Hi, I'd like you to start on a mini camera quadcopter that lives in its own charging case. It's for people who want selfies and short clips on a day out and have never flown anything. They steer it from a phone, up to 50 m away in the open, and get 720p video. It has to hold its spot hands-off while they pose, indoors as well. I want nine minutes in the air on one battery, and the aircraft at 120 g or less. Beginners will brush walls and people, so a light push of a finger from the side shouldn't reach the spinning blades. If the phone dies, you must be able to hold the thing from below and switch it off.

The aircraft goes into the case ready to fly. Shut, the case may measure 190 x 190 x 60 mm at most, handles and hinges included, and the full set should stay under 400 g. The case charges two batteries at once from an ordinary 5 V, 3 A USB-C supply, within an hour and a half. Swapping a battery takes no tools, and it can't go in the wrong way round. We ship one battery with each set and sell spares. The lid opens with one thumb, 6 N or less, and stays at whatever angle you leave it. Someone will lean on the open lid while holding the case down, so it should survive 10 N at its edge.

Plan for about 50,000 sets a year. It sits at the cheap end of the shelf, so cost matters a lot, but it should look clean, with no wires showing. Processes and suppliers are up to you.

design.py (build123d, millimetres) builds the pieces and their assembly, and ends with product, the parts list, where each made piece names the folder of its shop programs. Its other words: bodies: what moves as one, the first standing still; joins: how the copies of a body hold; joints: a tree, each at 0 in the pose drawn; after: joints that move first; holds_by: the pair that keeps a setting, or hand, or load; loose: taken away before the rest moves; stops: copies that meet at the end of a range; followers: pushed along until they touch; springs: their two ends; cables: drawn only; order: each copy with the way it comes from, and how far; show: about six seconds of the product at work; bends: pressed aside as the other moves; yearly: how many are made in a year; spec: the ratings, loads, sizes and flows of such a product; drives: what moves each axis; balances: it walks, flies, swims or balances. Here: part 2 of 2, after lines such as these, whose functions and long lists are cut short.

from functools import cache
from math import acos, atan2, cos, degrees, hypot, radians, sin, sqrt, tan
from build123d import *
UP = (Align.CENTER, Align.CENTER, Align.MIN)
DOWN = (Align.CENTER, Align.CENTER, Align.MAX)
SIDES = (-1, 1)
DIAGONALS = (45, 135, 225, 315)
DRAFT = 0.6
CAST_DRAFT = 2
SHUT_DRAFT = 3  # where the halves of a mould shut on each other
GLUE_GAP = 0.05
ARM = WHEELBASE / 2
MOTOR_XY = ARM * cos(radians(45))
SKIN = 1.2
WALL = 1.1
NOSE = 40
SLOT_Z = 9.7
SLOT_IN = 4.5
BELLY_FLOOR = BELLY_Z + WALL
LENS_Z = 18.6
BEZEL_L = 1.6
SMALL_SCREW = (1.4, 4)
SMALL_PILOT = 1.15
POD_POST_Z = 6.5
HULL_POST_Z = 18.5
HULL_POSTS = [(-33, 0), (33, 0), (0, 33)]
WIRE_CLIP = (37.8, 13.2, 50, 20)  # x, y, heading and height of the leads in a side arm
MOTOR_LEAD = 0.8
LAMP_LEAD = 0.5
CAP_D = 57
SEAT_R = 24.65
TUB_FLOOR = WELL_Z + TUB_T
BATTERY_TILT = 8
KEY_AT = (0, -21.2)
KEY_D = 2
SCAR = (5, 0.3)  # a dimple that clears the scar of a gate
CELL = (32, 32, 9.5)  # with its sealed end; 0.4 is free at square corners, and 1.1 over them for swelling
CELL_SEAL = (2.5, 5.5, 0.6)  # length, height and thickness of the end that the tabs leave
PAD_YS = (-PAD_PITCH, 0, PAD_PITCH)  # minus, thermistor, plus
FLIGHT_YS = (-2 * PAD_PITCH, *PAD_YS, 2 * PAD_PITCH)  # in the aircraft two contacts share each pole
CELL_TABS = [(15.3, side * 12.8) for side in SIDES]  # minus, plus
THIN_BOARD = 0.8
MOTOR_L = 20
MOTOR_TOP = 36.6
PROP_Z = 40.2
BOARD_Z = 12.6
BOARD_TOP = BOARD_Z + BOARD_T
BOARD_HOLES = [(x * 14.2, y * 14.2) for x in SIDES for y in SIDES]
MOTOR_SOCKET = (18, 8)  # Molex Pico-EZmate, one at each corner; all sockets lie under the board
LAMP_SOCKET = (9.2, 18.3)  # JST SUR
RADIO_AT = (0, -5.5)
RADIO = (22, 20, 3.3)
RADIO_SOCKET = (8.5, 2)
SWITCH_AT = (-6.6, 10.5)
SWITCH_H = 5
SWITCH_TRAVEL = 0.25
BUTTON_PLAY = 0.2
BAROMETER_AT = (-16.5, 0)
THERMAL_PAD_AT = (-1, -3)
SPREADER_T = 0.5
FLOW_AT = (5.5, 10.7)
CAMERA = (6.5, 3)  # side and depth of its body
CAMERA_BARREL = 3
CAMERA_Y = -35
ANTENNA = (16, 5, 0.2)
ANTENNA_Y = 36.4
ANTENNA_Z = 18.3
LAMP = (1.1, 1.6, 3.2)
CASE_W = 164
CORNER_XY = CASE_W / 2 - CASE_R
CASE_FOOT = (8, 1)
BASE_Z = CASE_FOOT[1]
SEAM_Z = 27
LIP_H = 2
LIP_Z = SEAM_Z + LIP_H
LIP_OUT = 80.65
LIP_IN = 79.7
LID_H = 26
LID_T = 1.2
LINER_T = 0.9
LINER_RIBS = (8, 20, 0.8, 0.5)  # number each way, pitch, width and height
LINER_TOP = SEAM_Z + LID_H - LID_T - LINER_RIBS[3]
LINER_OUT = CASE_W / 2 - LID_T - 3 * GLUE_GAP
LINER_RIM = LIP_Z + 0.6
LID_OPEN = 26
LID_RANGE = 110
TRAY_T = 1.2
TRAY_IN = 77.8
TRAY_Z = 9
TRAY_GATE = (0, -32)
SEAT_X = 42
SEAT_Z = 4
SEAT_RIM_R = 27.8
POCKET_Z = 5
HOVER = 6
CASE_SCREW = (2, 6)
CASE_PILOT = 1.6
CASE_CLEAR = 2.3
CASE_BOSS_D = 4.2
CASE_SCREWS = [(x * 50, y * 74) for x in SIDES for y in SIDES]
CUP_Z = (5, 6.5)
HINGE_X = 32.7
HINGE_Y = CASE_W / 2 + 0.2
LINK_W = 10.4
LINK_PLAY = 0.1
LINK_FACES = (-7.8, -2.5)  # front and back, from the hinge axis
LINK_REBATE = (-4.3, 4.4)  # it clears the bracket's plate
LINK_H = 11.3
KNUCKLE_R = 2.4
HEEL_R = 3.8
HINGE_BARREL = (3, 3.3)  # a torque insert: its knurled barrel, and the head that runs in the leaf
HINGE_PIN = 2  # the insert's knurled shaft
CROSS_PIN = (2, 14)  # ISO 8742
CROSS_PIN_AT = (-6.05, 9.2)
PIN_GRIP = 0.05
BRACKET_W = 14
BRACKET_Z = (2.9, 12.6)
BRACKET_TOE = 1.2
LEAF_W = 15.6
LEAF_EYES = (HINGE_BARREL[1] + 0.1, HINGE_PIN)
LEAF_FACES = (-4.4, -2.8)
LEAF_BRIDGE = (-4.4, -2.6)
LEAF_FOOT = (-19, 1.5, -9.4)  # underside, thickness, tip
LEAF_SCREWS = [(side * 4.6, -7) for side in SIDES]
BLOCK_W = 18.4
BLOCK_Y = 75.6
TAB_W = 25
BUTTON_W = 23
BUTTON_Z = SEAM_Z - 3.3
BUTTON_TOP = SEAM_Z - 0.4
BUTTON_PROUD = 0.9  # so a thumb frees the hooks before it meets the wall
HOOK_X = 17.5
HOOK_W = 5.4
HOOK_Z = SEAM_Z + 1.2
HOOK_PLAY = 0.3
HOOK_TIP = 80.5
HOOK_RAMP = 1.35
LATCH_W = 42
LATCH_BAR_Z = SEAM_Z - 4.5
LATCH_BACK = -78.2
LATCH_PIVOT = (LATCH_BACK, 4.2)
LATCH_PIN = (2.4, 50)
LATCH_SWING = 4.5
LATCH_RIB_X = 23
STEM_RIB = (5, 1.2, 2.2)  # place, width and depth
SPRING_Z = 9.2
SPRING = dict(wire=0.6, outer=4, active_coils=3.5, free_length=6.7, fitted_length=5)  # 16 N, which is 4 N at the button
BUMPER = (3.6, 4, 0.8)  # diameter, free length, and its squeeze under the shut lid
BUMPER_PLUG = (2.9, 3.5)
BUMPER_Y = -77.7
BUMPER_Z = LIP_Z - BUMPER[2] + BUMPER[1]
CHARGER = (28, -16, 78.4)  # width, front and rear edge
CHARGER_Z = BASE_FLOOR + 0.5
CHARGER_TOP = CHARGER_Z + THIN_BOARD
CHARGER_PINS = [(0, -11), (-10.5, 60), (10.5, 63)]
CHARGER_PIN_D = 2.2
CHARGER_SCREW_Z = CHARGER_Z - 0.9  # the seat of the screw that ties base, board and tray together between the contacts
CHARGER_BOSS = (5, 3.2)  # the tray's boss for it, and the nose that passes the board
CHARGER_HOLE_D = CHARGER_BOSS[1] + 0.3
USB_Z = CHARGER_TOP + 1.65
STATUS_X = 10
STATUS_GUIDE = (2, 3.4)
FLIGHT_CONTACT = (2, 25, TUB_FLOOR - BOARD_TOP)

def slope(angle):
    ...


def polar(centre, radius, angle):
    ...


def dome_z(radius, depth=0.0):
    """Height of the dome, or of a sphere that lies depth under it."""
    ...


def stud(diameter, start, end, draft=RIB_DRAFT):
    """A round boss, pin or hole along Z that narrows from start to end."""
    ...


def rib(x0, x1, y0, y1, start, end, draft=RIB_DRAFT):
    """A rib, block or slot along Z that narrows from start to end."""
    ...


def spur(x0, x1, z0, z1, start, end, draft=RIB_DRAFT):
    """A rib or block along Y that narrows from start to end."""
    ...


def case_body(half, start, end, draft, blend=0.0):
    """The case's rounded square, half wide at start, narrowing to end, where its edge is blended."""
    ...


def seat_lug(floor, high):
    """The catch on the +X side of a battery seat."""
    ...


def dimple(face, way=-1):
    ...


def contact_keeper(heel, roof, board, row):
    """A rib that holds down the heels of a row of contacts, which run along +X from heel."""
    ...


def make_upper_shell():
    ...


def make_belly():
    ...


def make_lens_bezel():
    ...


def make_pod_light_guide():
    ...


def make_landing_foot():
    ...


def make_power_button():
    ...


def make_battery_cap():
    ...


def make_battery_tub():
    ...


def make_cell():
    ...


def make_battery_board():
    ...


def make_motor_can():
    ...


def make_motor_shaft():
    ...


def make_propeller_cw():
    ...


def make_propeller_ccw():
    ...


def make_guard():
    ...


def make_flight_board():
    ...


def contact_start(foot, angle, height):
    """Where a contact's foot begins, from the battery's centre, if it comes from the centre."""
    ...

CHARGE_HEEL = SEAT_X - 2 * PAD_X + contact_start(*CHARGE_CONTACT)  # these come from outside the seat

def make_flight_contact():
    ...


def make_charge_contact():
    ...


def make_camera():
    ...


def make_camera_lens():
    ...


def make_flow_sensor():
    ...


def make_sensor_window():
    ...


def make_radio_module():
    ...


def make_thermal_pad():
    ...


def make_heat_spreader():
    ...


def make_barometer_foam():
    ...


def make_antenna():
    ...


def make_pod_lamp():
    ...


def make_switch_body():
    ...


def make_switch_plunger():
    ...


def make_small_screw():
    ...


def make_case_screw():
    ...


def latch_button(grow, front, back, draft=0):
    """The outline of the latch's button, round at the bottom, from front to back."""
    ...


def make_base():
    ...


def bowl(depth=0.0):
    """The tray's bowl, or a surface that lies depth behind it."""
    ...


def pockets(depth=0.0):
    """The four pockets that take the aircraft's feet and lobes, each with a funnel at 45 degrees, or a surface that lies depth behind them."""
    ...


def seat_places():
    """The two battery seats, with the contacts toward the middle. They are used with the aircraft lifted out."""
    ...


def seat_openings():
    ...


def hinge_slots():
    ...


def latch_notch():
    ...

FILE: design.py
@cache
def make_tray():
    seat_top = TRAY_Z + 6
    with BuildPart() as blocks:  # they house the hinges
        for x in (-HINGE_X, HINGE_X):
            add(rib(x - BLOCK_W / 2 - 0.2, x + BLOCK_W / 2 + 0.2, BLOCK_Y - 0.15, LIP_IN, LIP_Z - 9, LIP_Z))
        add(bowl(TRAY_T / 2), mode=Mode.INTERSECT)
    with BuildPart() as tray:
        add(bowl(TRAY_T))
        add(case_body(LIP_IN - 0.1, LIP_Z, LIP_Z - 1.5, 1))
        add(pockets(TRAY_T))
        with Locations(*seat_places()):
            add(stud(2 * (SEAT_RIM_R + TRAY_T) + 0.3, seat_top, TRAY_Z - TRAY_T))
            add(stud(2 * (SEAT_R + TRAY_T) + 0.2, TRAY_Z, SEAT_Z - TRAY_T))
        # screw bosses, posts that hold the charger board down, and the gate's stub
        with Locations(*CASE_SCREWS):
            add(stud(CASE_BOSS_D + 0.4, LIP_Z - 5, CUP_Z[1]))
            add(stud(CASE_PILOT, CUP_Z[1], CUP_Z[0] + CASE_SCREW[1] + 0.6, 0), mode=Mode.SUBTRACT)
        with Locations(*CHARGER_PINS):
            add(stud(CASE_BOSS_D + 0.4, TRAY_Z, CHARGER_TOP))
            add(stud(CHARGER_PIN_D + 0.3, CHARGER_TOP, TRAY_Z - TRAY_T), mode=Mode.SUBTRACT)
        with PolarLocations(0, 2):
            add(contact_keeper(CHARGE_HEEL, TRAY_Z, CHARGER_TOP, PAD_YS))
        with Locations(TRAY_GATE):
            add(stud(3.6, TRAY_Z, SEAT_Z - TRAY_T))
        # the boss of the charger's screw, which keeps the contacts from pushing the two floors apart
        add([stud(CHARGER_BOSS[0], TRAY_Z, CHARGER_TOP), stud(CHARGER_BOSS[1], CHARGER_TOP, CHARGER_Z, 10)])
        add(stud(SMALL_PILOT, CHARGER_Z, CHARGER_Z + SMALL_SCREW[1], DRAFT), mode=Mode.SUBTRACT)
        # two ribs keep the latch's pivot in its cradles
        for x in (-LATCH_RIB_X, LATCH_RIB_X):
            add(rib(x - 0.7, x + 0.7, -LIP_IN + 0.2, -BLOCK_Y + 1, LIP_Z - 1, LATCH_PIVOT[1] + LATCH_PIN[0] / 2 + 0.1, DRAFT))
        add(bowl(), mode=Mode.SUBTRACT)
        add(blocks.part)
        add(hinge_slots(), mode=Mode.SUBTRACT)
        add(latch_notch(), mode=Mode.SUBTRACT)
        add(pockets(), mode=Mode.SUBTRACT)
        with Locations(*seat_places()):
            add(stud(2 * SEAT_RIM_R + 0.3, seat_top + 1, TRAY_Z), mode=Mode.SUBTRACT)
            add(stud(2 * SEAT_R + 0.15, TRAY_Z, SEAT_Z), mode=Mode.SUBTRACT)
            for opening in (*seat_openings(), dimple(SEAT_Z)):
                add(opening, mode=Mode.SUBTRACT)
            with PolarLocations(0, 2):
                add(seat_lug(SEAT_Z, TRAY_Z))
            with Locations(KEY_AT):
                add(stud(KEY_D, SEAT_Z, SEAT_Z + 1.2, 5))
    return tray.part


def lid_inside():
    return case_body(CASE_W / 2 - LID_T, SEAM_Z, SEAM_Z + LID_H - LID_T, DRAFT, 0.5)


def lid_notches():
    """They clear the hinges' knuckles."""
    return [rib(x - LEAF_W / 2 - 0.3, x + LEAF_W / 2 + 0.3, LIP_IN, CASE_W / 2 + 1, SEAM_Z - 1, SEAM_Z + BRACKET_Z[0] - 0.1) for x in (-HINGE_X, HINGE_X)]


@cache
def make_lid():
    with BuildPart() as lid:
        add(case_body(CASE_W / 2, SEAM_Z, SEAM_Z + LID_H, DRAFT, 1.2))
        add(lid_inside(), mode=Mode.SUBTRACT)
        add(lid_notches(), mode=Mode.SUBTRACT)
        add(dimple(SEAM_Z + LID_H - LID_T, 1), mode=Mode.SUBTRACT)  # clears the scar of the liner's gate
    return lid.part


def liner_body(depth=0.0):
    return case_body(LINER_OUT - depth, SEAM_Z - 0.1, LINER_TOP - depth, DRAFT, 4 - depth)


def latch_eyes(reach=3):
    with BuildPart() as eyes:
        with Locations(*[(side * HOOK_X, -LINER_OUT + LINER_T + 0.3, HOOK_Z - HOOK_PLAY) for side in SIDES]):
            Box(HOOK_W + 0.6, reach, 1.8, align=(Align.CENTER, Align.MAX, Align.MIN))
    return eyes.part


def liner_notches():
    """They take the toes of the hinge brackets."""
    inner, outer, top = LINK_W / 2 + LINK_PLAY - 0.15, BRACKET_W / 2 + 0.15, SEAM_Z + BRACKET_Z[0] + BRACKET_TOE
    return [rib(x + side * inner, x + side * outer, TRAY_IN, CASE_W / 2, LINER_RIM - 0.1, top, SHUT_DRAFT) for x in (-HINGE_X, HINGE_X) for side in SIDES]


def bumper_coring():
    """It hollows the bumper's boss from the hidden side."""
    return Pos(0, BUMPER_Y) * stud(BUMPER_PLUG[0], LINER_TOP + 1, BUMPER_Z + BUMPER_PLUG[1] + 1.5, DRAFT)


@cache
def make_liner():
    with BuildPart() as rim:  # it clears the base's lip all round, but for two tongues
        Box(2 * CASE_W, 2 * CASE_W, LINER_RIM, align=UP)
        for x in (-HOOK_X, HOOK_X):
            add(rib(x - HOOK_W / 2 - 1.55, x + HOOK_W / 2 + 1.55, -CASE_W / 2, -TRAY_IN, LINER_RIM, SEAM_Z - 1), mode=Mode.SUBTRACT)
    with BuildPart() as lead_in:  # it eases the guards' front ends back as the lid shuts
        add(case_body(LINER_OUT - LINER_T + 0.35, LINER_RIM, LINER_RIM + 2, 15))
        add(rib(-CASE_W, CASE_W, -CORNER_XY, CASE_W, SEAM_Z, LINER_TOP, 0), mode=Mode.SUBTRACT)
        add(rib(-LATCH_RIB_X, LATCH_RIB_X, -CASE_W, 0, SEAM_Z, LINER_TOP, 0), mode=Mode.SUBTRACT)
    with BuildPart() as boss:  # for the bumper
        with Locations((0, BUMPER_Y)):
            add(stud(BUMPER_PLUG[0] + 2 * LINER_T + 0.3, LINER_TOP, BUMPER_Z, DRAFT))
        add(liner_body(LINER_T / 2), mode=Mode.INTERSECT)
    count, pitch, width, high = LINER_RIBS
    with BuildPart() as liner:
        add(liner_body())
        add(liner_body(LINER_T), mode=Mode.SUBTRACT)
        # ribs stop it at its depth in the lid; glued, they make both skins one panel, seven times as stiff
        with BuildSketch(Plane.XY.offset(LINER_TOP)):
            with GridLocations(pitch, 0, count, 1):
                Rectangle(width, CASE_W)
            with GridLocations(0, pitch, 1, count):
                Rectangle(CASE_W, width)
            RectangleRounded(2 * BLOCK_Y, 2 * BLOCK_Y, BLOCK_Y - CORNER_XY, mode=Mode.INTERSECT)
            Circle(SCAR[0] / 2 - 0.3)  # the gate's pad
        extrude(amount=high)
        add(boss.part)
        add(bumper_coring(), mode=Mode.SUBTRACT)
        with Locations((0, BUMPER_Y)):
            add(stud(BUMPER_PLUG[0], BUMPER_Z, BUMPER_Z + BUMPER_PLUG[1] + 0.5, DRAFT), mode=Mode.SUBTRACT)
        add([rim.part, lead_in.part], mode=Mode.SUBTRACT)
        add([latch_eyes(), *liner_notches()], mode=Mode.SUBTRACT)
    return liner.part


def make_lid_bumper():
    """Squeezed on the latch's tab with about 4 N, it throws the freed lid 0.6 up, so that the hooks cannot catch again."""
    diameter, length, _ = BUMPER
    with BuildPart() as bumper:
        Cylinder(diameter / 2, length, align=DOWN)
        fillet(bumper.edges().group_by(Axis.Z)[0], 1)
        Cylinder(BUMPER_PLUG[0] / 2 + 0.1, BUMPER_PLUG[1], align=UP)
        chamfer(bumper.edges().group_by(Axis.Z)[-1], 0.4)
    return bumper.part


def button_coring():
    """It hollows the latch's button from behind."""
    return spur(2.5 - BUTTON_W / 2, BUTTON_W / 2 - 2.5, BUTTON_Z + 0.9, BUTTON_TOP - 0.9, LATCH_BACK, -CASE_W / 2 + 0.7, DRAFT)


@cache
def make_latch():
    pivot_y, pivot_z = LATCH_PIVOT
    front = -LIP_IN + 0.06
    with BuildPart() as latch:
        with BuildSketch(Plane.XZ.offset(-LATCH_BACK)):  # the stem
            with Locations((0, pivot_z)):
                Rectangle(LATCH_W, LATCH_BAR_Z - pivot_z, align=(Align.CENTER, Align.MIN))
        extrude(amount=LATCH_PIN[0] / 2 - 0.02)
        with BuildSketch(Plane.XZ.offset(-LATCH_BACK)):
            with Locations((0, LATCH_BAR_Z)):
                Rectangle(LATCH_W, LIP_Z - LATCH_BAR_Z, align=(Align.CENTER, Align.MIN))
        extrude(amount=LATCH_BACK - front)
        with BuildSketch(Plane.YZ):  # two ribs stiffen the stem at the spring; the base's wall backs the pivot all along
            Polygon((LATCH_BACK, pivot_z), (LATCH_BACK + STEM_RIB[2], SPRING_Z - 2), (LATCH_BACK + STEM_RIB[2], SPRING_Z + 2), (LATCH_BACK, LATCH_BAR_Z), align=None)
        stem_rib = extrude(amount=STEM_RIB[1] / 2, both=True, mode=Mode.PRIVATE)
        with GridLocations(2 * STEM_RIB[0], 0, 2, 1):
            add(stem_rib)
        add(latch_button(0, -CASE_W / 2 - BUTTON_PROUD, front, DRAFT))
        add(button_coring(), mode=Mode.SUBTRACT)
        with BuildSketch(Plane.XY.offset(SEAM_Z - 0.5)) as cap:  # the tab in the rim
            with Locations((0, -LIP_OUT)):
                Rectangle(TAB_W, 3.6, align=(Align.CENTER, Align.MIN))
            fillet(cap.vertices().group_by(Axis.Y)[-1], 3)
        extrude(amount=LIP_H + 0.5)
        with BuildSketch(Plane.YZ):  # the hooks; their ramp, at 45 degrees, still meets a lid that lands 0.6 too far in
            top = HOOK_Z + 0.2 + HOOK_RAMP
            Polygon((LATCH_BACK, HOOK_Z), (LATCH_BACK, top), (HOOK_RAMP - HOOK_TIP, top), (-HOOK_TIP, HOOK_Z + 0.2), (-HOOK_TIP, HOOK_Z), align=None)
        hook = extrude(amount=HOOK_W / 2, both=True, mode=Mode.PRIVATE)
        with GridLocations(2 * HOOK_X, 0, 2, 1):
            add(hook)
        with Locations(Location((0, pivot_y, pivot_z), (0, 90, 0))):
            Cylinder(LATCH_PIN[0] / 2, LATCH_PIN[1])
        with Locations(Location((0, LATCH_BACK, SPRING_Z), (-90, 0, 0))):
            add(stud(SPRING["outer"] - 2 * SPRING["wire"] - 0.2, 0, 1.8, 5))
    return latch.part


def make_latch_spring():
    with BuildPart() as spring:
        with BuildSketch():
            Circle(SPRING["outer"] / 2)
            Circle(SPRING["outer"] / 2 - SPRING["wire"], mode=Mode.SUBTRACT)
        extrude(amount=SPRING["fitted_length"])
    return spring.part


# The hinge's pieces have their origin on its axis, with the lid shut.
def hinge_link_casting():
    front, back = LINK_FACES
    rebate, step = LINK_REBATE
    heel = polar((0, 0), HEEL_R, LID_RANGE - 90)
    with BuildPart() as link:
        with BuildSketch(Plane.YZ) as side:
            Polygon((0, 0), (heel.X, heel.Y), (heel.X - 0.6, KNUCKLE_R), (back, KNUCKLE_R), (back, step), (rebate, step + 1), (rebate, LINK_H), (front, LINK_H), (front, 7), (-3.4, -1.6), (0, -1.6), align=None)
            fillet([v for v in side.vertices() if v.X < front + 0.1 and v.Y > LINK_H - 0.1], 1)
            fillet([v for v in side.vertices() if v.X < front + 0.1 and v.Y < 8], 8)
            fillet([v for v in side.vertices() if -4 < v.X < -3 and v.Y < 0], 2)
            fillet([v for v in side.vertices() if abs(v.X - back) < 0.1 and v.Y < step - 1], 0.3)
            Circle(KNUCKLE_R - 0.02)
        extrude(amount=LINK_W / 2, taper=CAST_DRAFT)
        mirror(about=Plane.YZ)
    return link.part


@cache
def make_hinge_link():
    with BuildPart() as link:
        add(hinge_link_casting())
        with Locations(Plane.YZ):
            Cylinder(HINGE_BARREL[0] / 2, 2 * LINK_W, mode=Mode.SUBTRACT)
            with Locations(CROSS_PIN_AT):
                Cylinder(CROSS_PIN[0] / 2, 2 * LINK_W, mode=Mode.SUBTRACT)
    return link.part


def hinge_leaf_casting():
    front, back = LEAF_FACES
    low, thick, tip = LEAF_FOOT
    half, gap = LEAF_W / 2, LINK_W / 2 + LINK_PLAY
    with BuildPart() as eyes:
        for side in SIDES:
            add(spur(side * gap, side * half, LEAF_BRIDGE[0] + 0.5, KNUCKLE_R + 0.2, back, KNUCKLE_R + 0.2, CAST_DRAFT))
        with BuildSketch(Plane.YZ):
            Circle(KNUCKLE_R + 0.1)
            Polygon((0.3, KNUCKLE_R), (back, KNUCKLE_R + 0.3), (back, LEAF_BRIDGE[0]), (-0.3, LEAF_BRIDGE[0] + 0.8), (1.7, -1.5), align=None)
        extrude(amount=LEAF_W, both=True, mode=Mode.INTERSECT)
    with BuildPart() as leaf:
        with BuildSketch(Plane.XZ.offset(-back)):
            with Locations((0, low)):
                Rectangle(LEAF_W, KNUCKLE_R + 0.3 - low, align=(Align.CENTER, Align.MIN))
            with Locations((0, LEAF_BRIDGE[1])):
                Rectangle(2 * gap, 3 * KNUCKLE_R, align=(Align.CENTER, Align.MIN), mode=Mode.SUBTRACT)
        extrude(amount=back - front, taper=CAST_DRAFT)
        add(spur(-half, half, *LEAF_BRIDGE, back, 0, CAST_DRAFT))  # the link's heel stops on this bridge
        add(eyes.part)
        add(spur(0.2 - half, half - 0.2, low, low + thick, back, tip, CAST_DRAFT / 2))
    return leaf.part


@cache
def make_hinge_leaf():
    with BuildPart() as leaf:
        add(hinge_leaf_casting())
        with Locations(*[(x, y, LEAF_FOOT[0]) for x, y in LEAF_SCREWS]):
            Cylinder(CASE_CLEAR / 2, 4 * LEAF_FOOT[1], mode=Mode.SUBTRACT)
        with Locations(Plane.YZ):
            for diameter, side in zip(LEAF_EYES, (DOWN, UP)):
                Cylinder(diameter / 2, LEAF_W, align=side, mode=Mode.SUBTRACT)
    return leaf.part


@cache
def make_hinge_bracket():
    front, (rebate, step) = LINK_FACES[0] - 1.75, LINK_REBATE  # leaves 2.5 of ABS in front of the cross pin
    low, high = BRACKET_Z
    inner, outer = LINK_W / 2 + LINK_PLAY, BRACKET_W / 2
    wall = lambda z: LINER_OUT - LINER_T - HINGE_Y - (z + 0.1) * slope(DRAFT)  # the liner's inner face
    with BuildPart() as bracket:
        with BuildSketch(Plane.YZ) as cheek:
            # the top slopes to the front, to swing past the guards' ends
            Polygon((front, low + 0.15), (wall(low), low), (wall(high), high), (rebate, high), (front, high - 2.4), align=None)
            fillet(cheek.vertices().group_by(Axis.X)[0], 0.8)
        extrude(amount=outer, both=True)
        add(spur(-outer - 0.08, outer + 0.08, low - 1, high + 1, LINK_FACES[1] + 0.1, front - 1), mode=Mode.INTERSECT)
        # a toe on each cheek locates it in the liner's rim
        add(spur(-outer, outer, low, low + BRACKET_TOE, wall(low) - 0.1, wall(low) + LINER_T - 0.1, 0))
        # the room for the link leaves a plate behind it
        add(spur(-inner - 0.07, inner + 0.07, low - 1, high + 1, front - 0.5, rebate), mode=Mode.SUBTRACT)
        add(spur(-inner, inner, low - 1, step + 1.2, rebate, 0, 0), mode=Mode.SUBTRACT)
        with Locations(Plane.YZ):
            with Locations(CROSS_PIN_AT):
                Cylinder(CROSS_PIN[0] / 2 - 0.01, 2 * BRACKET_W, mode=Mode.SUBTRACT)
    return bracket.part


def make_hinge_barrel():
    with BuildPart() as barrel:
        Cylinder((HINGE_BARREL[0] + PIN_GRIP) / 2, LINK_W)
        with Locations((0, 0, -LINK_W / 2)):
            Cylinder(HINGE_BARREL[1] / 2, (LEAF_W - LINK_W) / 2, align=DOWN)
        chamfer(barrel.edges().group_by(Axis.Z)[-1], 0.25)
        with Locations((0, 0, -LINK_W / 2)):
            Cylinder(HINGE_PIN / 2, LINK_W, align=UP, mode=Mode.SUBTRACT)
    return barrel.part


def make_hinge_pin():
    with BuildPart() as pin:
        with Locations((0, 0, LEAF_W / 2)):
            Cylinder((HINGE_PIN + PIN_GRIP) / 2, (LEAF_W + LINK_W) / 2 - 0.1, align=DOWN)
        chamfer(pin.edges().group_by(Axis.Z)[-1], 0.25)
    return pin.part


def make_cross_pin():
    diameter, length = CROSS_PIN
    with BuildPart() as pin:
        Cylinder(diameter / 2, length)
        chamfer(pin.edges().filter_by(GeomType.CIRCLE), 0.2)
        Cylinder((diameter + PIN_GRIP) / 2, length / 3)  # the ridges beside its three grooves
    return pin.part


def make_charger_board():
    width, front, rear = CHARGER
    with BuildPart() as board:
        with BuildSketch():
            with Locations((0, (front + rear) / 2)):
                Rectangle(width, rear - front)
            with Locations(*CHARGER_PINS):
                Circle(CHARGER_PIN_D / 2 + 0.1, mode=Mode.SUBTRACT)
            Circle(CHARGER_HOLE_D / 2, mode=Mode.SUBTRACT)
        extrude(amount=THIN_BOARD)
    return board.part


def make_status_light_guide():
    with BuildPart() as guide:
        Cylinder(STATUS_GUIDE[0] / 2 - GLUE_GAP, STATUS_GUIDE[1], align=UP)
        chamfer(guide.edges().group_by(Axis.Z)[-1], 0.3)
    return guide.part


def make_case_foot():
    with BuildPart() as foot:
        with Locations((0, 0, -CASE_FOOT[1])):
            Cone(3.35, CASE_FOOT[0] / 2, CASE_FOOT[1], align=UP)
    return foot.part


# ---- Places
AIR = Pos(0, 0, POCKET_Z + HOVER)
LID = Pos(0, HINGE_Y, SEAM_Z) * Rot(-LID_OPEN, 0, 0) * Pos(0, -HINGE_Y, -SEAM_Z)
HINGES = [Pos(side * HINGE_X, HINGE_Y, SEAM_Z) for side in SIDES]
PODS = [AIR * Rot(0, 0, turn) * Pos(ARM, 0) for turn in DIAGONALS]
CCW_PODS, CW_PODS = PODS[0::2], PODS[1::2]  # rear right and front left; rear left and front right
FLIP = Rot(180, 0, 0)
FORWARD = Rot(90, 0, 0)
ACROSS = Rot(0, 90, 0)

if __name__ == "__main__":
    can, shaft, small_screw, case_screw = make_motor_can(), make_motor_shaft(), make_small_screw(), make_case_screw()
    assembly = Compound(children=[
        Location() * make_base(),  # Base-1
        Location() * make_tray(),  # Tray-1
        Location() * make_latch(),  # Latch-1
        Pos(0, LATCH_BACK, SPRING_Z) * Rot(-90, 0, 0) * make_latch_spring(),  # Latch spring-1
        Pos(0, 0, CHARGER_Z) * make_charger_board(),  # Charger board-1
        *[seat * Pos(SEAT_X - CHARGE_HEEL, y, CHARGER_TOP) * Rot(0, 0, 180) * make_charge_contact() for seat in seat_places() for y in PAD_YS],  # Charge contact
        *[Pos(side * STATUS_X, LIP_OUT + 0.6, USB_Z) * FORWARD * make_status_light_guide() for side in SIDES],  # Status light guide
        *[Pos(x, y, CUP_Z[0]) * FLIP * case_screw for x, y in CASE_SCREWS],  # Tray screw
        Pos(0, 0, CHARGER_SCREW_Z) * FLIP * small_screw,  # Charger screw-1
        *[Pos(x, y, BASE_Z) * make_case_foot() for x, y in CASE_SCREWS],  # Case foot
        *[hinge * make_hinge_leaf() for hinge in HINGES],  # Hinge leaf
        *[hinge * Pos(x, y, LEAF_FOOT[0] + LEAF_FOOT[1]) * case_screw for hinge in HINGES for x, y in LEAF_SCREWS],  # Hinge screw
        *[hinge * ACROSS * make_hinge_pin() for hinge in HINGES],  # Hinge pin
        *[LID * hinge * ACROSS * make_hinge_barrel() for hinge in HINGES],  # Hinge barrel
        *[LID * hinge * make_hinge_link() for hinge in HINGES],  # Hinge link
        *[LID * hinge * make_hinge_bracket() for hinge in HINGES],  # Hinge bracket
        *[LID * hinge * Pos(0, *CROSS_PIN_AT) * ACROSS * make_cross_pin() for hinge in HINGES],  # Cross pin
        LID * make_lid(),  # Lid-1
        LID * make_liner(),  # Lid liner-1
        LID * Pos(0, BUMPER_Y, BUMPER_Z) * make_lid_bumper(),  # Lid bumper-1
        AIR * make_upper_shell(),  # Upper shell-1
        AIR * make_belly(),  # Belly-1
        *[pod * Pos(0, 0, POD_POST_Z - WALL) * FLIP * small_screw for pod in PODS],  # Shell screw
        *[AIR * Pos(x, y, HULL_POST_Z - WALL) * FLIP * small_screw for x, y in HULL_POSTS],  # Shell screw
        *[pod * make_landing_foot() for pod in PODS],  # Landing foot
        *[pod * make_pod_light_guide() for pod in PODS],  # Pod light guide
        *[pod * Pos(SLOT_IN - LAMP[0] / 2, 0, SLOT_Z) * make_pod_lamp() for pod in PODS],  # Pod lamp
        *[pod * Pos(0, 0, MOTOR_TOP) * can for pod in CW_PODS],  # Motor can CW
        *[pod * Pos(0, 0, MOTOR_TOP) * can for pod in CCW_PODS],  # Motor can CCW
        *[pod * Pos(0, 0, MOTOR_TOP) * shaft for pod in CW_PODS],  # Motor shaft CW
        *[pod * Pos(0, 0, MOTOR_TOP) * shaft for pod in CCW_PODS],  # Motor shaft CCW
        *[pod * Pos(0, 0, PROP_Z) * Rot(0, 0, 90) * make_propeller_cw() for pod in CW_PODS],  # Propeller CW
        *[pod * Pos(0, 0, PROP_Z) * Rot(0, 0, 90) * make_propeller_ccw() for pod in CCW_PODS],  # Propeller CCW
        *[AIR * Rot(0, 0, turn) * make_guard() for turn in (0, 180)],  # Propeller guard
        AIR * make_battery_cap(),  # Battery cap-1
        AIR * make_battery_tub(),  # Battery tub-1
        AIR * Pos(0, 0, TUB_FLOOR) * make_cell(),  # Battery cell-1
        AIR * Pos(0, 0, TUB_FLOOR) * make_battery_board(),  # Battery board-1
        AIR * Pos(0, 0, BOARD_Z) * make_flight_board(),  # Flight board-1
        *[AIR * Pos(x, y, BOARD_Z) * FLIP * small_screw for x, y in BOARD_HOLES],  # Board screw
        *[AIR * Pos(contact_start(*FLIGHT_CONTACT), y, BOARD_TOP) * make_flight_contact() for y in FLIGHT_YS],  # Flight contact
        AIR * Pos(*BAROMETER_AT, BOARD_TOP) * make_barometer_foam(),  # Barometer foam-1
        AIR * Pos(*RADIO_AT, BOARD_Z) * make_radio_module(),  # Radio module-1
        AIR * Pos(*THERMAL_PAD_AT, BELLY_FLOOR + SPREADER_T) * make_thermal_pad(),  # Thermal pad-1
        AIR * Pos(0, 0, BELLY_FLOOR) * make_heat_spreader(),  # Heat spreader-1
        AIR * Pos(*SWITCH_AT, BOARD_Z) * FLIP * make_switch_body(),  # Power switch-1
        AIR * Pos(*SWITCH_AT, BOARD_Z) * FLIP * make_switch_plunger(),  # Power switch plunger-1
        AIR * Pos(*SWITCH_AT) * make_power_button(),  # Power button-1
        AIR * Pos(*FLOW_AT, BOARD_Z) * make_flow_sensor(),  # Flow sensor-1
        AIR * Pos(*FLOW_AT, BELLY_FLOOR) * make_sensor_window(),  # Sensor window-1
        AIR * Pos(0, CAMERA_Y, LENS_Z) * FORWARD * make_camera(),  # Camera-1
        AIR * Pos(0, CAMERA_Y - CAMERA_BARREL, LENS_Z) * FORWARD * make_camera_lens(),  # Camera lens-1
        AIR * Pos(0, BEZEL_L + 0.05 - NOSE, LENS_Z) * FORWARD * make_lens_bezel(),  # Lens bezel-1
        AIR * Pos(0, ANTENNA_Y - ANTENNA[2] / 2, ANTENNA_Z) * make_antenna(),  # Antenna-1
    ])

WHITE, GREY, BLACK = "#f4f4f4 plastic", "#c9c9c9 plastic", "#161616 plastic"


def made(folder, material, finish, **more):
    return {"folder": folder, "material": material, "finish": finish, **more}


def bought(name, material, finish, grams, **more):
    return {"bought": name, "material": material, "finish": finish, "grams": grams, **more}


MOTOR = "coreless brushed motor 8.5 x 20, shaft 1, 3.7 V, 2.2 A, 46000 rpm, with suppression capacitor and Pico-EZmate plug, "
CAMERA_UNIT = "camera module 6.5 x 6.5, 5 megapixels, fixed focus, 24-way flat cable 6 wide, 12.5 at its plug"
INSERT = "torque hinge insert 3 x 15.6, knurled barrel and shaft, 0.05 N m, 20000 cycles"
SWITCH = "tactile switch 6 x 6 x 5, surface mount, 1.6 N"


def copies(name, count):
    return [f"{name}-{k + 1}" for k in range(count)]


def in_air(x, y, z):
    return [x, y, z + AIR.position.Z]


def cable(diameter, finish, points, first=None, last=None):
    """A lead inside the aircraft, through these points; first and last are its directions at the ends."""
    spots = [Vector(point) for point in points]
    runs = [(b - a).normalized() for a, b in zip(spots, spots[1:])]
    ways = [Vector(first or runs[0]), *[(a + b).normalized() for a, b in zip(runs, runs[1:])], Vector(last or runs[-1])]
    return {"d": diameter, "finish": finish, "through": [["aircraft", in_air(*spot), list(way)] for spot, way in zip(spots, ways)]}


# The middle of the arm from the rear right pod to the right flank: x, y, heading, height, and the pair's roll, which is upright in the clips
ARM_WAY = [(45.5, 35.6, 130, 7.5, 0), (47.7, 32.8, 105, 7.2, 0), (48, 30, 75, 8.4, 0), (45, 26, 60, 11.8, 45), (41.3, 18.9, 62, 16.8, 90),
           *[(*tuple(polar(WIRE_CLIP[:2], run, WIRE_CLIP[2]))[:2], WIRE_CLIP[2], WIRE_CLIP[3] - run / 3, 90) for run in (1.3, -1.3)],
           (34.5, 10, 30, 19.4, 70), (30.5, 8.4, 8, 17.6, 20), (26, MOTOR_SOCKET[1], 0, 14.6, 0)]


def arm_way(shift):
    return [tuple(polar((x, y, z + shift * sin(radians(roll))), shift * cos(radians(roll)), heading - 90)) for x, y, heading, z, roll in ARM_WAY]


def pod_leads(sx, sy):
    """A pod's two motor leads, through its side arm, and its two lamp leads, through its front or rear arm, to their sockets."""
    place = lambda points: [(sx * x, sy * y, z) for x, y, z in points]
    colours = ("white", "black") if sx == sy else ("red", "blue")
    (motor_x, motor_y), (lamp_x, lamp_y), plug_z = MOTOR_SOCKET, LAMP_SOCKET, BOARD_Z - 0.9
    leads = []
    for side, colour in zip(SIDES, colours):
        shift = side * MOTOR_LEAD / 2
        drop = [(40.6 + shift, 39.2 - shift * 0.2, MOTOR_TOP - MOTOR_L + 0.4), (40.8 + shift, 38.7 + shift * 0.2, 12), (42.7 + shift * 0.7, 37.6 + shift * 0.7, 8.3)]
        plug = [(motor_x + 5, motor_y - side * 0.6, plug_z + 0.5), (motor_x + 1, motor_y - side * 0.6, plug_z)]
        leads.append(cable(MOTOR_LEAD, colour + " rubber", place([*drop, *arm_way(shift), *plug]), (0, 0, -1), (-sx, 0, 0)))
        start = [(43.9, 44.3, SLOT_Z - side * 0.6), (41.2, 44.6 + shift * 0.5, 8.6 - side * 0.3), (38.2 + shift * 0.4, 44 + shift * 0.6, 7.5)]
        arm = [(y, x, z) for x, y, z in arm_way(side * LAMP_LEAD / 2)]
        plug = [(lamp_x - side * 0.4, lamp_y + 4.5, plug_z + 0.5), (lamp_x - side * 0.4, lamp_y + 1, plug_z)]
        leads.append(cable(LAMP_LEAD, ("red", "black")[side > 0] + " rubber", place([*start, *arm, *plug]), None, (0, -sy, 0)))
    return leads


ROTORS = {"rear right": ("CCW", 1, 1, 1), "front left": ("CCW", 2, -1, -1), "rear left": ("CW", 1, -1, 1), "front right": ("CW", 2, 1, -1)}
LID_UP = [0, sin(radians(LID_OPEN)), cos(radians(LID_OPEN))]
LID_FRONT = [0, -LID_UP[2], LID_UP[1]]
ABOVE, BELOW = [0, 0, 1], [0, 0, -1]
OUTWARD = [[cos(radians(turn)), sin(radians(turn)), 0] for turn in DIAGONALS]
LID_SHUT, LID_WIDE = -LID_OPEN, LID_RANGE - LID_OPEN


def put(names, way=None, travel=0, **more):
    step = {"put": [names] if isinstance(names, str) else names, **more}
    return {**step, "from": way, "travel": travel} if way else step


def spin(turns):
    return {f"rotor {where}": 360 * turns for where in ROTORS}


product = {
    "name": "Mini camera quadcopter in its charging case",
    "yearly": 50000,
    "pieces": {
        "Base": made("base", "ABS", WHITE),
        "Tray": made("tray", "ABS", GREY),
        "Lid": made("lid", "ABS", WHITE),
        "Lid liner": made("liner", "ABS", GREY),
        "Lid bumper": made("lid_bumper", "silicone", "light grey rubber"),
        "Latch": made("latch", "acetal (POM)", WHITE),
        "Latch spring": made("latch_spring", "spring steel", "zinc steel"),
        "Hinge leaf": made("hinge_leaf", "zinc", "nickel"),
        "Hinge link": made("hinge_link", "zinc", "chrome"),
        "Hinge bracket": made("hinge_bracket", "ABS", GREY),
        "Hinge barrel": bought(INSERT, "steel", "steel", 0.45),
        "Hinge pin": bought(INSERT, "hardened steel", "steel", 0.33),
        "Cross pin": bought("grooved pin ISO 8742 2 x 14, grooved in its middle third", "steel", "zinc steel", 0.35),
        "Hinge screw": {"bought": "TAPPING 2x6"},
        "Tray screw": {"bought": "TAPPING 2x6"},
        "Charger screw": {"bought": "TAPPING 1.4x4"},
        "Case foot": {"bought": "FOOT 8x1", "finish": "light grey rubber"},
        "Charger board": made("charger_board", "FR4", "green"),
        "Charge contact": made("charge_contact", "phosphor bronze", "gold", flexible=True),
        "Status light guide": made("status_light_guide", "PC", "clear"),
        "Upper shell": made("upper_shell", "ABS", WHITE),
        "Belly": made("belly", "ABS", BLACK),
        "Shell screw": {"bought": "TAPPING 1.4x4"},
        "Board screw": {"bought": "TAPPING 1.4x4"},
        "Landing foot": made("landing_foot", "silicone", "light grey rubber"),
        "Pod light guide": made("pod_light_guide", "PC", "#a8a8a8 plastic"),
        "Pod lamp": bought("chip LED 1206 on two leads with a JST SUR plug, 2 V 10 mA", "epoxy", "#f0e6b0 plastic", 0.015),
        "Motor can CW": bought(MOTOR + "clockwise, red and blue leads", "steel, nickel plated", "steel", 5.47),
        "Motor shaft CW": bought(MOTOR + "clockwise, red and blue leads", "stainless steel", "steel", 0.18),
        "Motor can CCW": bought(MOTOR + "anticlockwise, white and black leads", "steel, nickel plated", "steel", 5.47),
        "Motor shaft CCW": bought(MOTOR + "anticlockwise, white and black leads", "stainless steel", "steel", 0.18),
        "Propeller CW": made("propeller_cw", "PA6", WHITE),
        "Propeller CCW": made("propeller_ccw", "PA6", WHITE),
        "Propeller guard": made("guard", "PA6", WHITE),
        "Battery cap": made("battery_cap", "ABS", WHITE),
        "Battery tub": made("battery_tub", "ABS", WHITE),
        "Battery cell": bought("high-rate lithium polymer pouch cell 953232, 3.85 V, 1.1 Ah, 15 C, with tabs", "cell in aluminium foil", "aluminium", 21),
        "Battery board": made("battery_board", "FR4", "green"),
        "Flight board": made("flight_board", "FR4", "blue"),
        "Flight contact": made("flight_contact", "phosphor bronze", "gold", flexible=True),
        "Barometer foam": made("barometer_foam", "foam", "black foam"),
        "Radio module": bought("Wi-Fi video module 22 x 20, H.264 encoder for 720p at 30 frames/s, 64 MB, 2.4 GHz 802.11n, camera and antenna sockets, one-cell input of 2.7 to 4.5 V, 1.3 W",
                               "circuit board with shield can", "nickel", 2.4),
        "Thermal pad": made("thermal_pad", "silicone", "#8fb4d8 rubber"),
        "Heat spreader": made("heat_spreader", "aluminium 1050-H14", "aluminium"),
        "Power switch": bought(SWITCH, "pa6", "black plastic", 0.25),
        "Power switch plunger": bought(SWITCH, "pom", "grey plastic", 0.03),
        "Power button": made("power_button", "ABS", BLACK),
        "Flow sensor": bought("optical flow and infrared height sensor module, solder-down, 2.6 to 3.5 V, 40 mA, serial", "circuit board", "black plastic", 0.9),
        "Sensor window": made("sensor_window", "PC", "clear"),
        "Camera": bought(CAMERA_UNIT, "plastic and glass", "black plastic", 0.9),
        "Camera lens": bought(CAMERA_UNIT, "glass", "#2b2850 plastic", 0.02),
        "Lens bezel": made("lens_bezel", "ABS", "#303030 plastic"),
        "Antenna": bought("self-adhesive film antenna, 2.4 GHz, with coaxial lead", "polyimide film", "#b8741a plastic", 0.04),
    },

    "bodies": {
        "case": ["Base-1"],
        "lid": ["Lid-1", "Lid liner-1", *copies("Hinge link", 2), *copies("Hinge bracket", 2), *copies("Cross pin", 2), *copies("Hinge barrel", 2), "Lid bumper-1"],
        "latch": ["Latch-1"],
        "aircraft": [
            "Upper shell-1", "Belly-1", *copies("Shell screw", 7), *copies("Landing foot", 4), *copies("Pod light guide", 4), *copies("Pod lamp", 4),
            *copies("Motor can CW", 2), *copies("Motor can CCW", 2), *copies("Propeller guard", 2),
            "Battery cap-1", "Battery tub-1", "Battery cell-1", "Battery board-1",
            "Flight board-1", *copies("Board screw", 4), *copies("Flight contact", 5), "Barometer foam-1", "Radio module-1", "Thermal pad-1", "Heat spreader-1",
            "Power switch-1", "Flow sensor-1", "Sensor window-1", "Camera-1", "Camera lens-1", "Lens bezel-1", "Antenna-1"],
        "power button": ["Power button-1"],
        "switch plunger": ["Power switch plunger-1"],
        **{f"rotor {where}": [f"Motor shaft {hand}-{k}", f"Propeller {hand}-{k}"] for where, (hand, k, _, _) in ROTORS.items()},
    },
    "joins": [
        *[[name, "Charger board-1", "solder"] for name in copies("Charge contact", 6)],
        *[[name, "Base-1", "glue"] for name in copies("Status light guide", 2)],
        *[[name, "Base-1", "glue"] for name in copies("Case foot", 4)],  # self-adhesive, as are foam and antenna
        *[[f"Hinge barrel-{k}", f"Hinge link-{k}", "press"] for k in (1, 2)],
        *[[f"Hinge pin-{k}", f"Hinge leaf-{k}", "press"] for k in (1, 2)],
        *[[f"Cross pin-{k}", f"Hinge {part}-{k}", "press"] for k in (1, 2) for part in ("link", "bracket")],
        *[[name, "Lid liner-1", "glue"] for name in copies("Hinge bracket", 2)],  # solvent cement fuses ABS on plain faces; so also lid and battery
        ["Lid liner-1", "Lid-1", "glue"],
        ["Lid bumper-1", "Lid liner-1", "press"],
        *[[name, "Belly-1", "press"] for name in copies("Landing foot", 4)],
        *[[name, "Upper shell-1", "glue"] for name in copies("Pod light guide", 4)],
        *[[f"Pod lamp-{k}", f"Pod light guide-{k}", "glue"] for k in (1, 2, 3, 4)],
        # a ring of heat-proof elastic adhesive between the ribs keeps a hot motor in its pod; it can still be pushed out
        *[[f"Motor can {hand}-{k}", "Upper shell-1", how] for hand, k, _, _ in ROTORS.values() for how in ("press", "glue")],
        *[[f"Propeller {hand}-{k}", f"Motor shaft {hand}-{k}", "press"] for hand, k, _, _ in ROTORS.values()],
        *[[name, "Upper shell-1", "snap"] for name in copies("Propeller guard", 2)],
        ["Battery cap-1", "Battery tub-1", "glue"],
        ["Battery cell-1", "Battery tub-1", "glue"],  # double-sided tape
        ["Battery board-1", "Battery tub-1", "glue"],
        ["Battery tub-1", "Upper shell-1", "snap"],
        *[[name, "Flight board-1", "solder"] for name in [*copies("Flight contact", 5), "Radio module-1", "Flow sensor-1", "Power switch-1"]],
        ["Barometer foam-1", "Flight board-1", "glue"],
        ["Thermal pad-1", "Heat spreader-1", "glue"],  # only its own tack, until the radio module squeezes it by an eighth
        *[[name, "Belly-1", "glue"] for name in ("Sensor window-1", "Heat spreader-1", "Lens bezel-1")],
        *[[name, "Upper shell-1", "glue"] for name in ("Camera-1", "Antenna-1")],
    ],
    "joints": [
        {"name": "lid", "type": "hinge", "on": "case", "moves": "lid", "at": [0, HINGE_Y, SEAM_Z], "axis": [-1, 0, 0], "range": [LID_SHUT, LID_WIDE],
         "after": {"climb": -HOVER, "latch": LATCH_SWING}, "holds_by": ["Hinge barrel-1", "Hinge pin-1"]},
        {"name": "latch", "type": "hinge", "on": "case", "moves": "latch", "at": [0, *LATCH_PIVOT], "axis": [-1, 0, 0], "range": [0, LATCH_SWING]},
        {"name": "climb", "type": "slide", "on": "case", "moves": "aircraft", "at": in_air(0, 0, 0), "axis": ABOVE, "range": [-HOVER, 130],
         "after": {"lid": LID_WIDE}, "loose": True},
        {"name": "power button", "type": "slide", "on": "aircraft", "moves": "power button", "at": in_air(*SWITCH_AT, BELLY_FLOOR), "axis": ABOVE, "range": [0, BUTTON_PLAY + SWITCH_TRAVEL]},
        {"name": "power switch", "type": "slide", "on": "aircraft", "moves": "switch plunger", "at": in_air(*SWITCH_AT, BOARD_Z - SWITCH_H), "axis": ABOVE, "range": [0, SWITCH_TRAVEL]},
        *[{"name": f"rotor {where}", "type": "hinge", "on": "aircraft", "moves": f"rotor {where}", "at": in_air(x * MOTOR_XY, y * MOTOR_XY, MOTOR_TOP), "axis": ABOVE if hand == "CCW" else BELOW}
          for where, (hand, _, x, y) in ROTORS.items()],
    ],
    "stops": [
        {"joint": "lid", "at": LID_SHUT, "between": ["Lid-1", "Base-1"]},
        # 0.3 N on the wide-open lid's edge tips the empty case, 0.7 N the full one, so the stop is loaded only if the base is held
        {"joint": "lid", "at": LID_WIDE, "between": ["Hinge link-1", "Hinge leaf-1"]},
        {"joint": "latch", "at": 0, "between": ["Latch-1", "Base-1"]},
        {"joint": "latch", "at": LATCH_SWING, "between": ["Latch-1", "Tray-1"]},
        {"joint": "climb", "at": -HOVER, "between": ["Landing foot-1", "Tray-1"]},
        {"joint": "power button", "at": 0, "between": ["Power button-1", "Belly-1"]},
    ],
    # the switch's own dome pushes plunger and button back out
    "followers": [{"joint": "power switch", "between": ["Power switch plunger-1", "Power button-1"], "toward": -1}],
    "bends": [["Lid bumper-1", "Latch-1"]],
    "springs": [{"copy": "Latch spring-1", "from": ["latch", [0, LATCH_BACK, SPRING_Z]], "to": ["case", [0, LATCH_BACK + SPRING["fitted_length"], SPRING_Z]]}],
    # Hover asks 1.35 mN m at 19300 rpm; full throttle gives 24000 rpm and lifts one and a half times the weight, for seconds.
    # The peak is what the controller's limit of 3 A gives at 0.77 mN m an ampere; a motor on the bare cell would stall at 4 mN m.
    "drives": [{"joint": f"rotor {where}", "by": [f"Motor can {hand}-{k}", f"Motor shaft {hand}-{k}"], "rated": 0.0015, "peak": 0.0022, "speed": 24000 * 6, "brake": False}
               for where, (hand, k, _, _) in ROTORS.items()],
    "balances": True,  # the aircraft flies; the case stands on its feet
    # Rails
    #   VBAT    3.85 V, 6.4 A in hover, 12 A peak: cell > tabs > battery board (cuts off at 24 A cold, 14 A at worst; thermistor) > two spring contacts a pole > flight board
    #           It sags to 3 V at worst (3.55 V, 12 A, 45 milliohm). The radio module takes it as it is: its own buck-boost converter works down to 2.7 V.
    #   +2V8    70 mA, 0.05 V of dropout: regulator on the flight board, latched on by the power button; controller, sensors, lamps, and the radio module's enable pin
    #   VBUS    5 V, 2.4 A: USB Type-C socket (3 A) > 3 A fuse > two step-down chargers of 1.2 A, which draw less if the port sags > three spring contacts in each seat
    # Loads
    #   four motors     a low-side transistor and a shunt each; held to 3 A, and cut if they stall; two 0.8 mm leads through the side arms to a keyed 3 A plug
    #   four pod lamps  a transistor for each pair, 5 mA; two 0.5 mm leads through the front and rear arms to a keyed plug
    #   camera          fed and read by the radio module; 24-way flat cable to the module's socket
    #   flow sensor     controller's serial port; soldered to the flight board
    #   antenna         radio module; coaxial lead to the module's socket
    # The power button lies under the belly, clear of the rotors. A press makes the controller stop them; held for two seconds it resets
    # the controller by wire, so that the gates' resistors turn all motors off even if the program hangs, and +2V8 drops as it is let go.
    "cables": [
        *[lead for sx in SIDES for sy in SIDES for lead in pod_leads(sx, sy)],
        cable(0.2, "#b8741a plastic", [(0, CAMERA_Y + CAMERA[1], LENS_Z - 2), (0, -28.8, 15.7), (0, -25, 13.2), (0, -21, 11.3), (0, RADIO_AT[1] - RADIO[1] / 2, BOARD_Z - 1.6)], (0, 1, 0), (0, 1, 0)),
        cable(0.8, "black rubber", [(RADIO_SOCKET[0] + 1, RADIO_SOCKET[1], BOARD_Z - 1.9), (12.6, 5, 10), (13, 11, 9.6), (10.5, 16.8, 9.5), (6, 21.3, 10.4), (4.8, 25.4, 13.5), (4.8, 29, 16), (5.2, 33, 17),
                                    (5.2, ANTENNA_Y - ANTENNA[2], ANTENNA_Z)]),
        *[cable(0.15, "nickel", [(CELL[0] / 2, y * 0.9, TUB_FLOOR + CELL_SEAL[1]), (x + 1.5, y * 0.95, TUB_FLOOR + 3.5), (x, y, TUB_FLOOR + THIN_BOARD)], (1, 0, 0), (0, 0, -1)) for x, y in CELL_TABS],
    ],
    "order": [
        put("Base-1"),
        {"group": "charger", "steps": [put("Charger board-1"), put(copies("Charge contact", 6), ABOVE, 10)]},
        put("@charger", ABOVE, 30),
        put(copies("Status light guide", 2), [0, 1, 0], 8),
        {"group": "latch", "steps": [put("Latch-1"), put("Latch spring-1", [0, 1, 0], 8)]},
        put("@latch", ABOVE, 30),
        *[step for k in (1, 2) for step in (
            {"group": f"hinge {k}", "steps": [put(f"Hinge leaf-{k}"), put(f"Hinge link-{k}", LID_UP, 10), put([f"Hinge barrel-{k}", f"Hinge pin-{k}"], [-1, 0, 0], 20)]},
            put(f"@hinge {k}", ABOVE, 30))],
        put(copies("Hinge screw", 4), ABOVE, 35),
        put("Tray-1", ABOVE, 45),
        put([*copies("Tray screw", 4), "Charger screw-1"], BELOW, 14),
        put(copies("Case foot", 4), BELOW, 5),
        {"group": "aircraft", "steps": [
            put("Upper shell-1"),
            *[put(name, way, 12) for name, way in zip(copies("Pod light guide", 4), OUTWARD)],
            put(copies("Pod lamp", 4), BELOW, 15),
            *[put([f"Motor can {hand}-{k}", f"Motor shaft {hand}-{k}"], ABOVE, 20) for hand, k, _, _ in ROTORS.values()],
            put(["Camera-1", "Camera lens-1"], BELOW, 20),
            put("Antenna-1", BELOW, 20),
            {"group": "flight board", "steps": [
                put("Flight board-1"),
                put(["Radio module-1", "Flow sensor-1"], BELOW, 10),
                put(["Power switch-1", "Power switch plunger-1"], BELOW, 10),
                put([*copies("Flight contact", 5), "Barometer foam-1"], ABOVE, 10)]},
            put("@flight board", BELOW, 30),
            # the shell lies on its back: all ten leads are now pressed into their clips and plugged in, in full view
            put(copies("Board screw", 4), BELOW, 25),
            {"group": "belly", "steps": [
                put("Belly-1"),
                put(["Sensor window-1", "Power button-1", "Heat spreader-1"], ABOVE, 30),
                put("Thermal pad-1", ABOVE, 30)]},
            put("@belly", BELOW, 35),
            put("Lens bezel-1", [0, -1, 0], 20),
            put(copies("Shell screw", 7), BELOW, 25),
            put(copies("Landing foot", 4), BELOW, 8),
            put(copies("Propeller guard", 2), ABOVE, 25),
            put([*copies("Propeller CW", 2), *copies("Propeller CCW", 2)], ABOVE, 10),
            {"group": "battery", "steps": [
                put("Battery tub-1"),
                put("Battery board-1", ABOVE, 15),
                put("Battery cell-1", ABOVE, 15),
                put("Battery cap-1", ABOVE, 10)]},
            put("@battery", ABOVE, 30, turn={"at": in_air(CAP_D / 2, 0, dome_z(CAP_D / 2, SKIN)), "axis": [0, 1, 0], "angle": BATTERY_TILT})]},  # toe first
        put("@aircraft", ABOVE, 40),
        {"group": "lid", "steps": [
            put("Lid liner-1"),
            put(copies("Hinge bracket", 2), LID_FRONT, 10),
            put("Lid bumper-1", [-v for v in LID_UP], 15),
            put("Lid-1", LID_UP, 30)]},
        put("@lid", LID_UP, 50),
        # with the lid wide open, a C-shaped press that bears on the bracket's far cheek drives each pin flush
        *[put(f"Cross pin-{k}", path=[[-side * 25, 0, 0], [0, -175, 45]]) for k, side in zip((1, 2), SIDES)],
    ],
    "show": [
        {"move": {"lid": LID_WIDE}, "seconds": 1.2},
        {"move": spin(3), "seconds": 0.7, "steady": True},
        {"move": {"climb": 120, **spin(11)}, "seconds": 1.6, "steady": True},
        {"move": {"climb": -HOVER, **spin(18)}, "seconds": 1.5, "steady": True},
        {"move": {"lid": LID_SHUT, "latch": LATCH_SWING}, "seconds": 1.2},
        {"move": {"latch": 0}, "seconds": 0.2},
    ],
    "spec": {"grams": 320, "volts": 3.85, "watts": 25, "run_hours": 0.15},
}
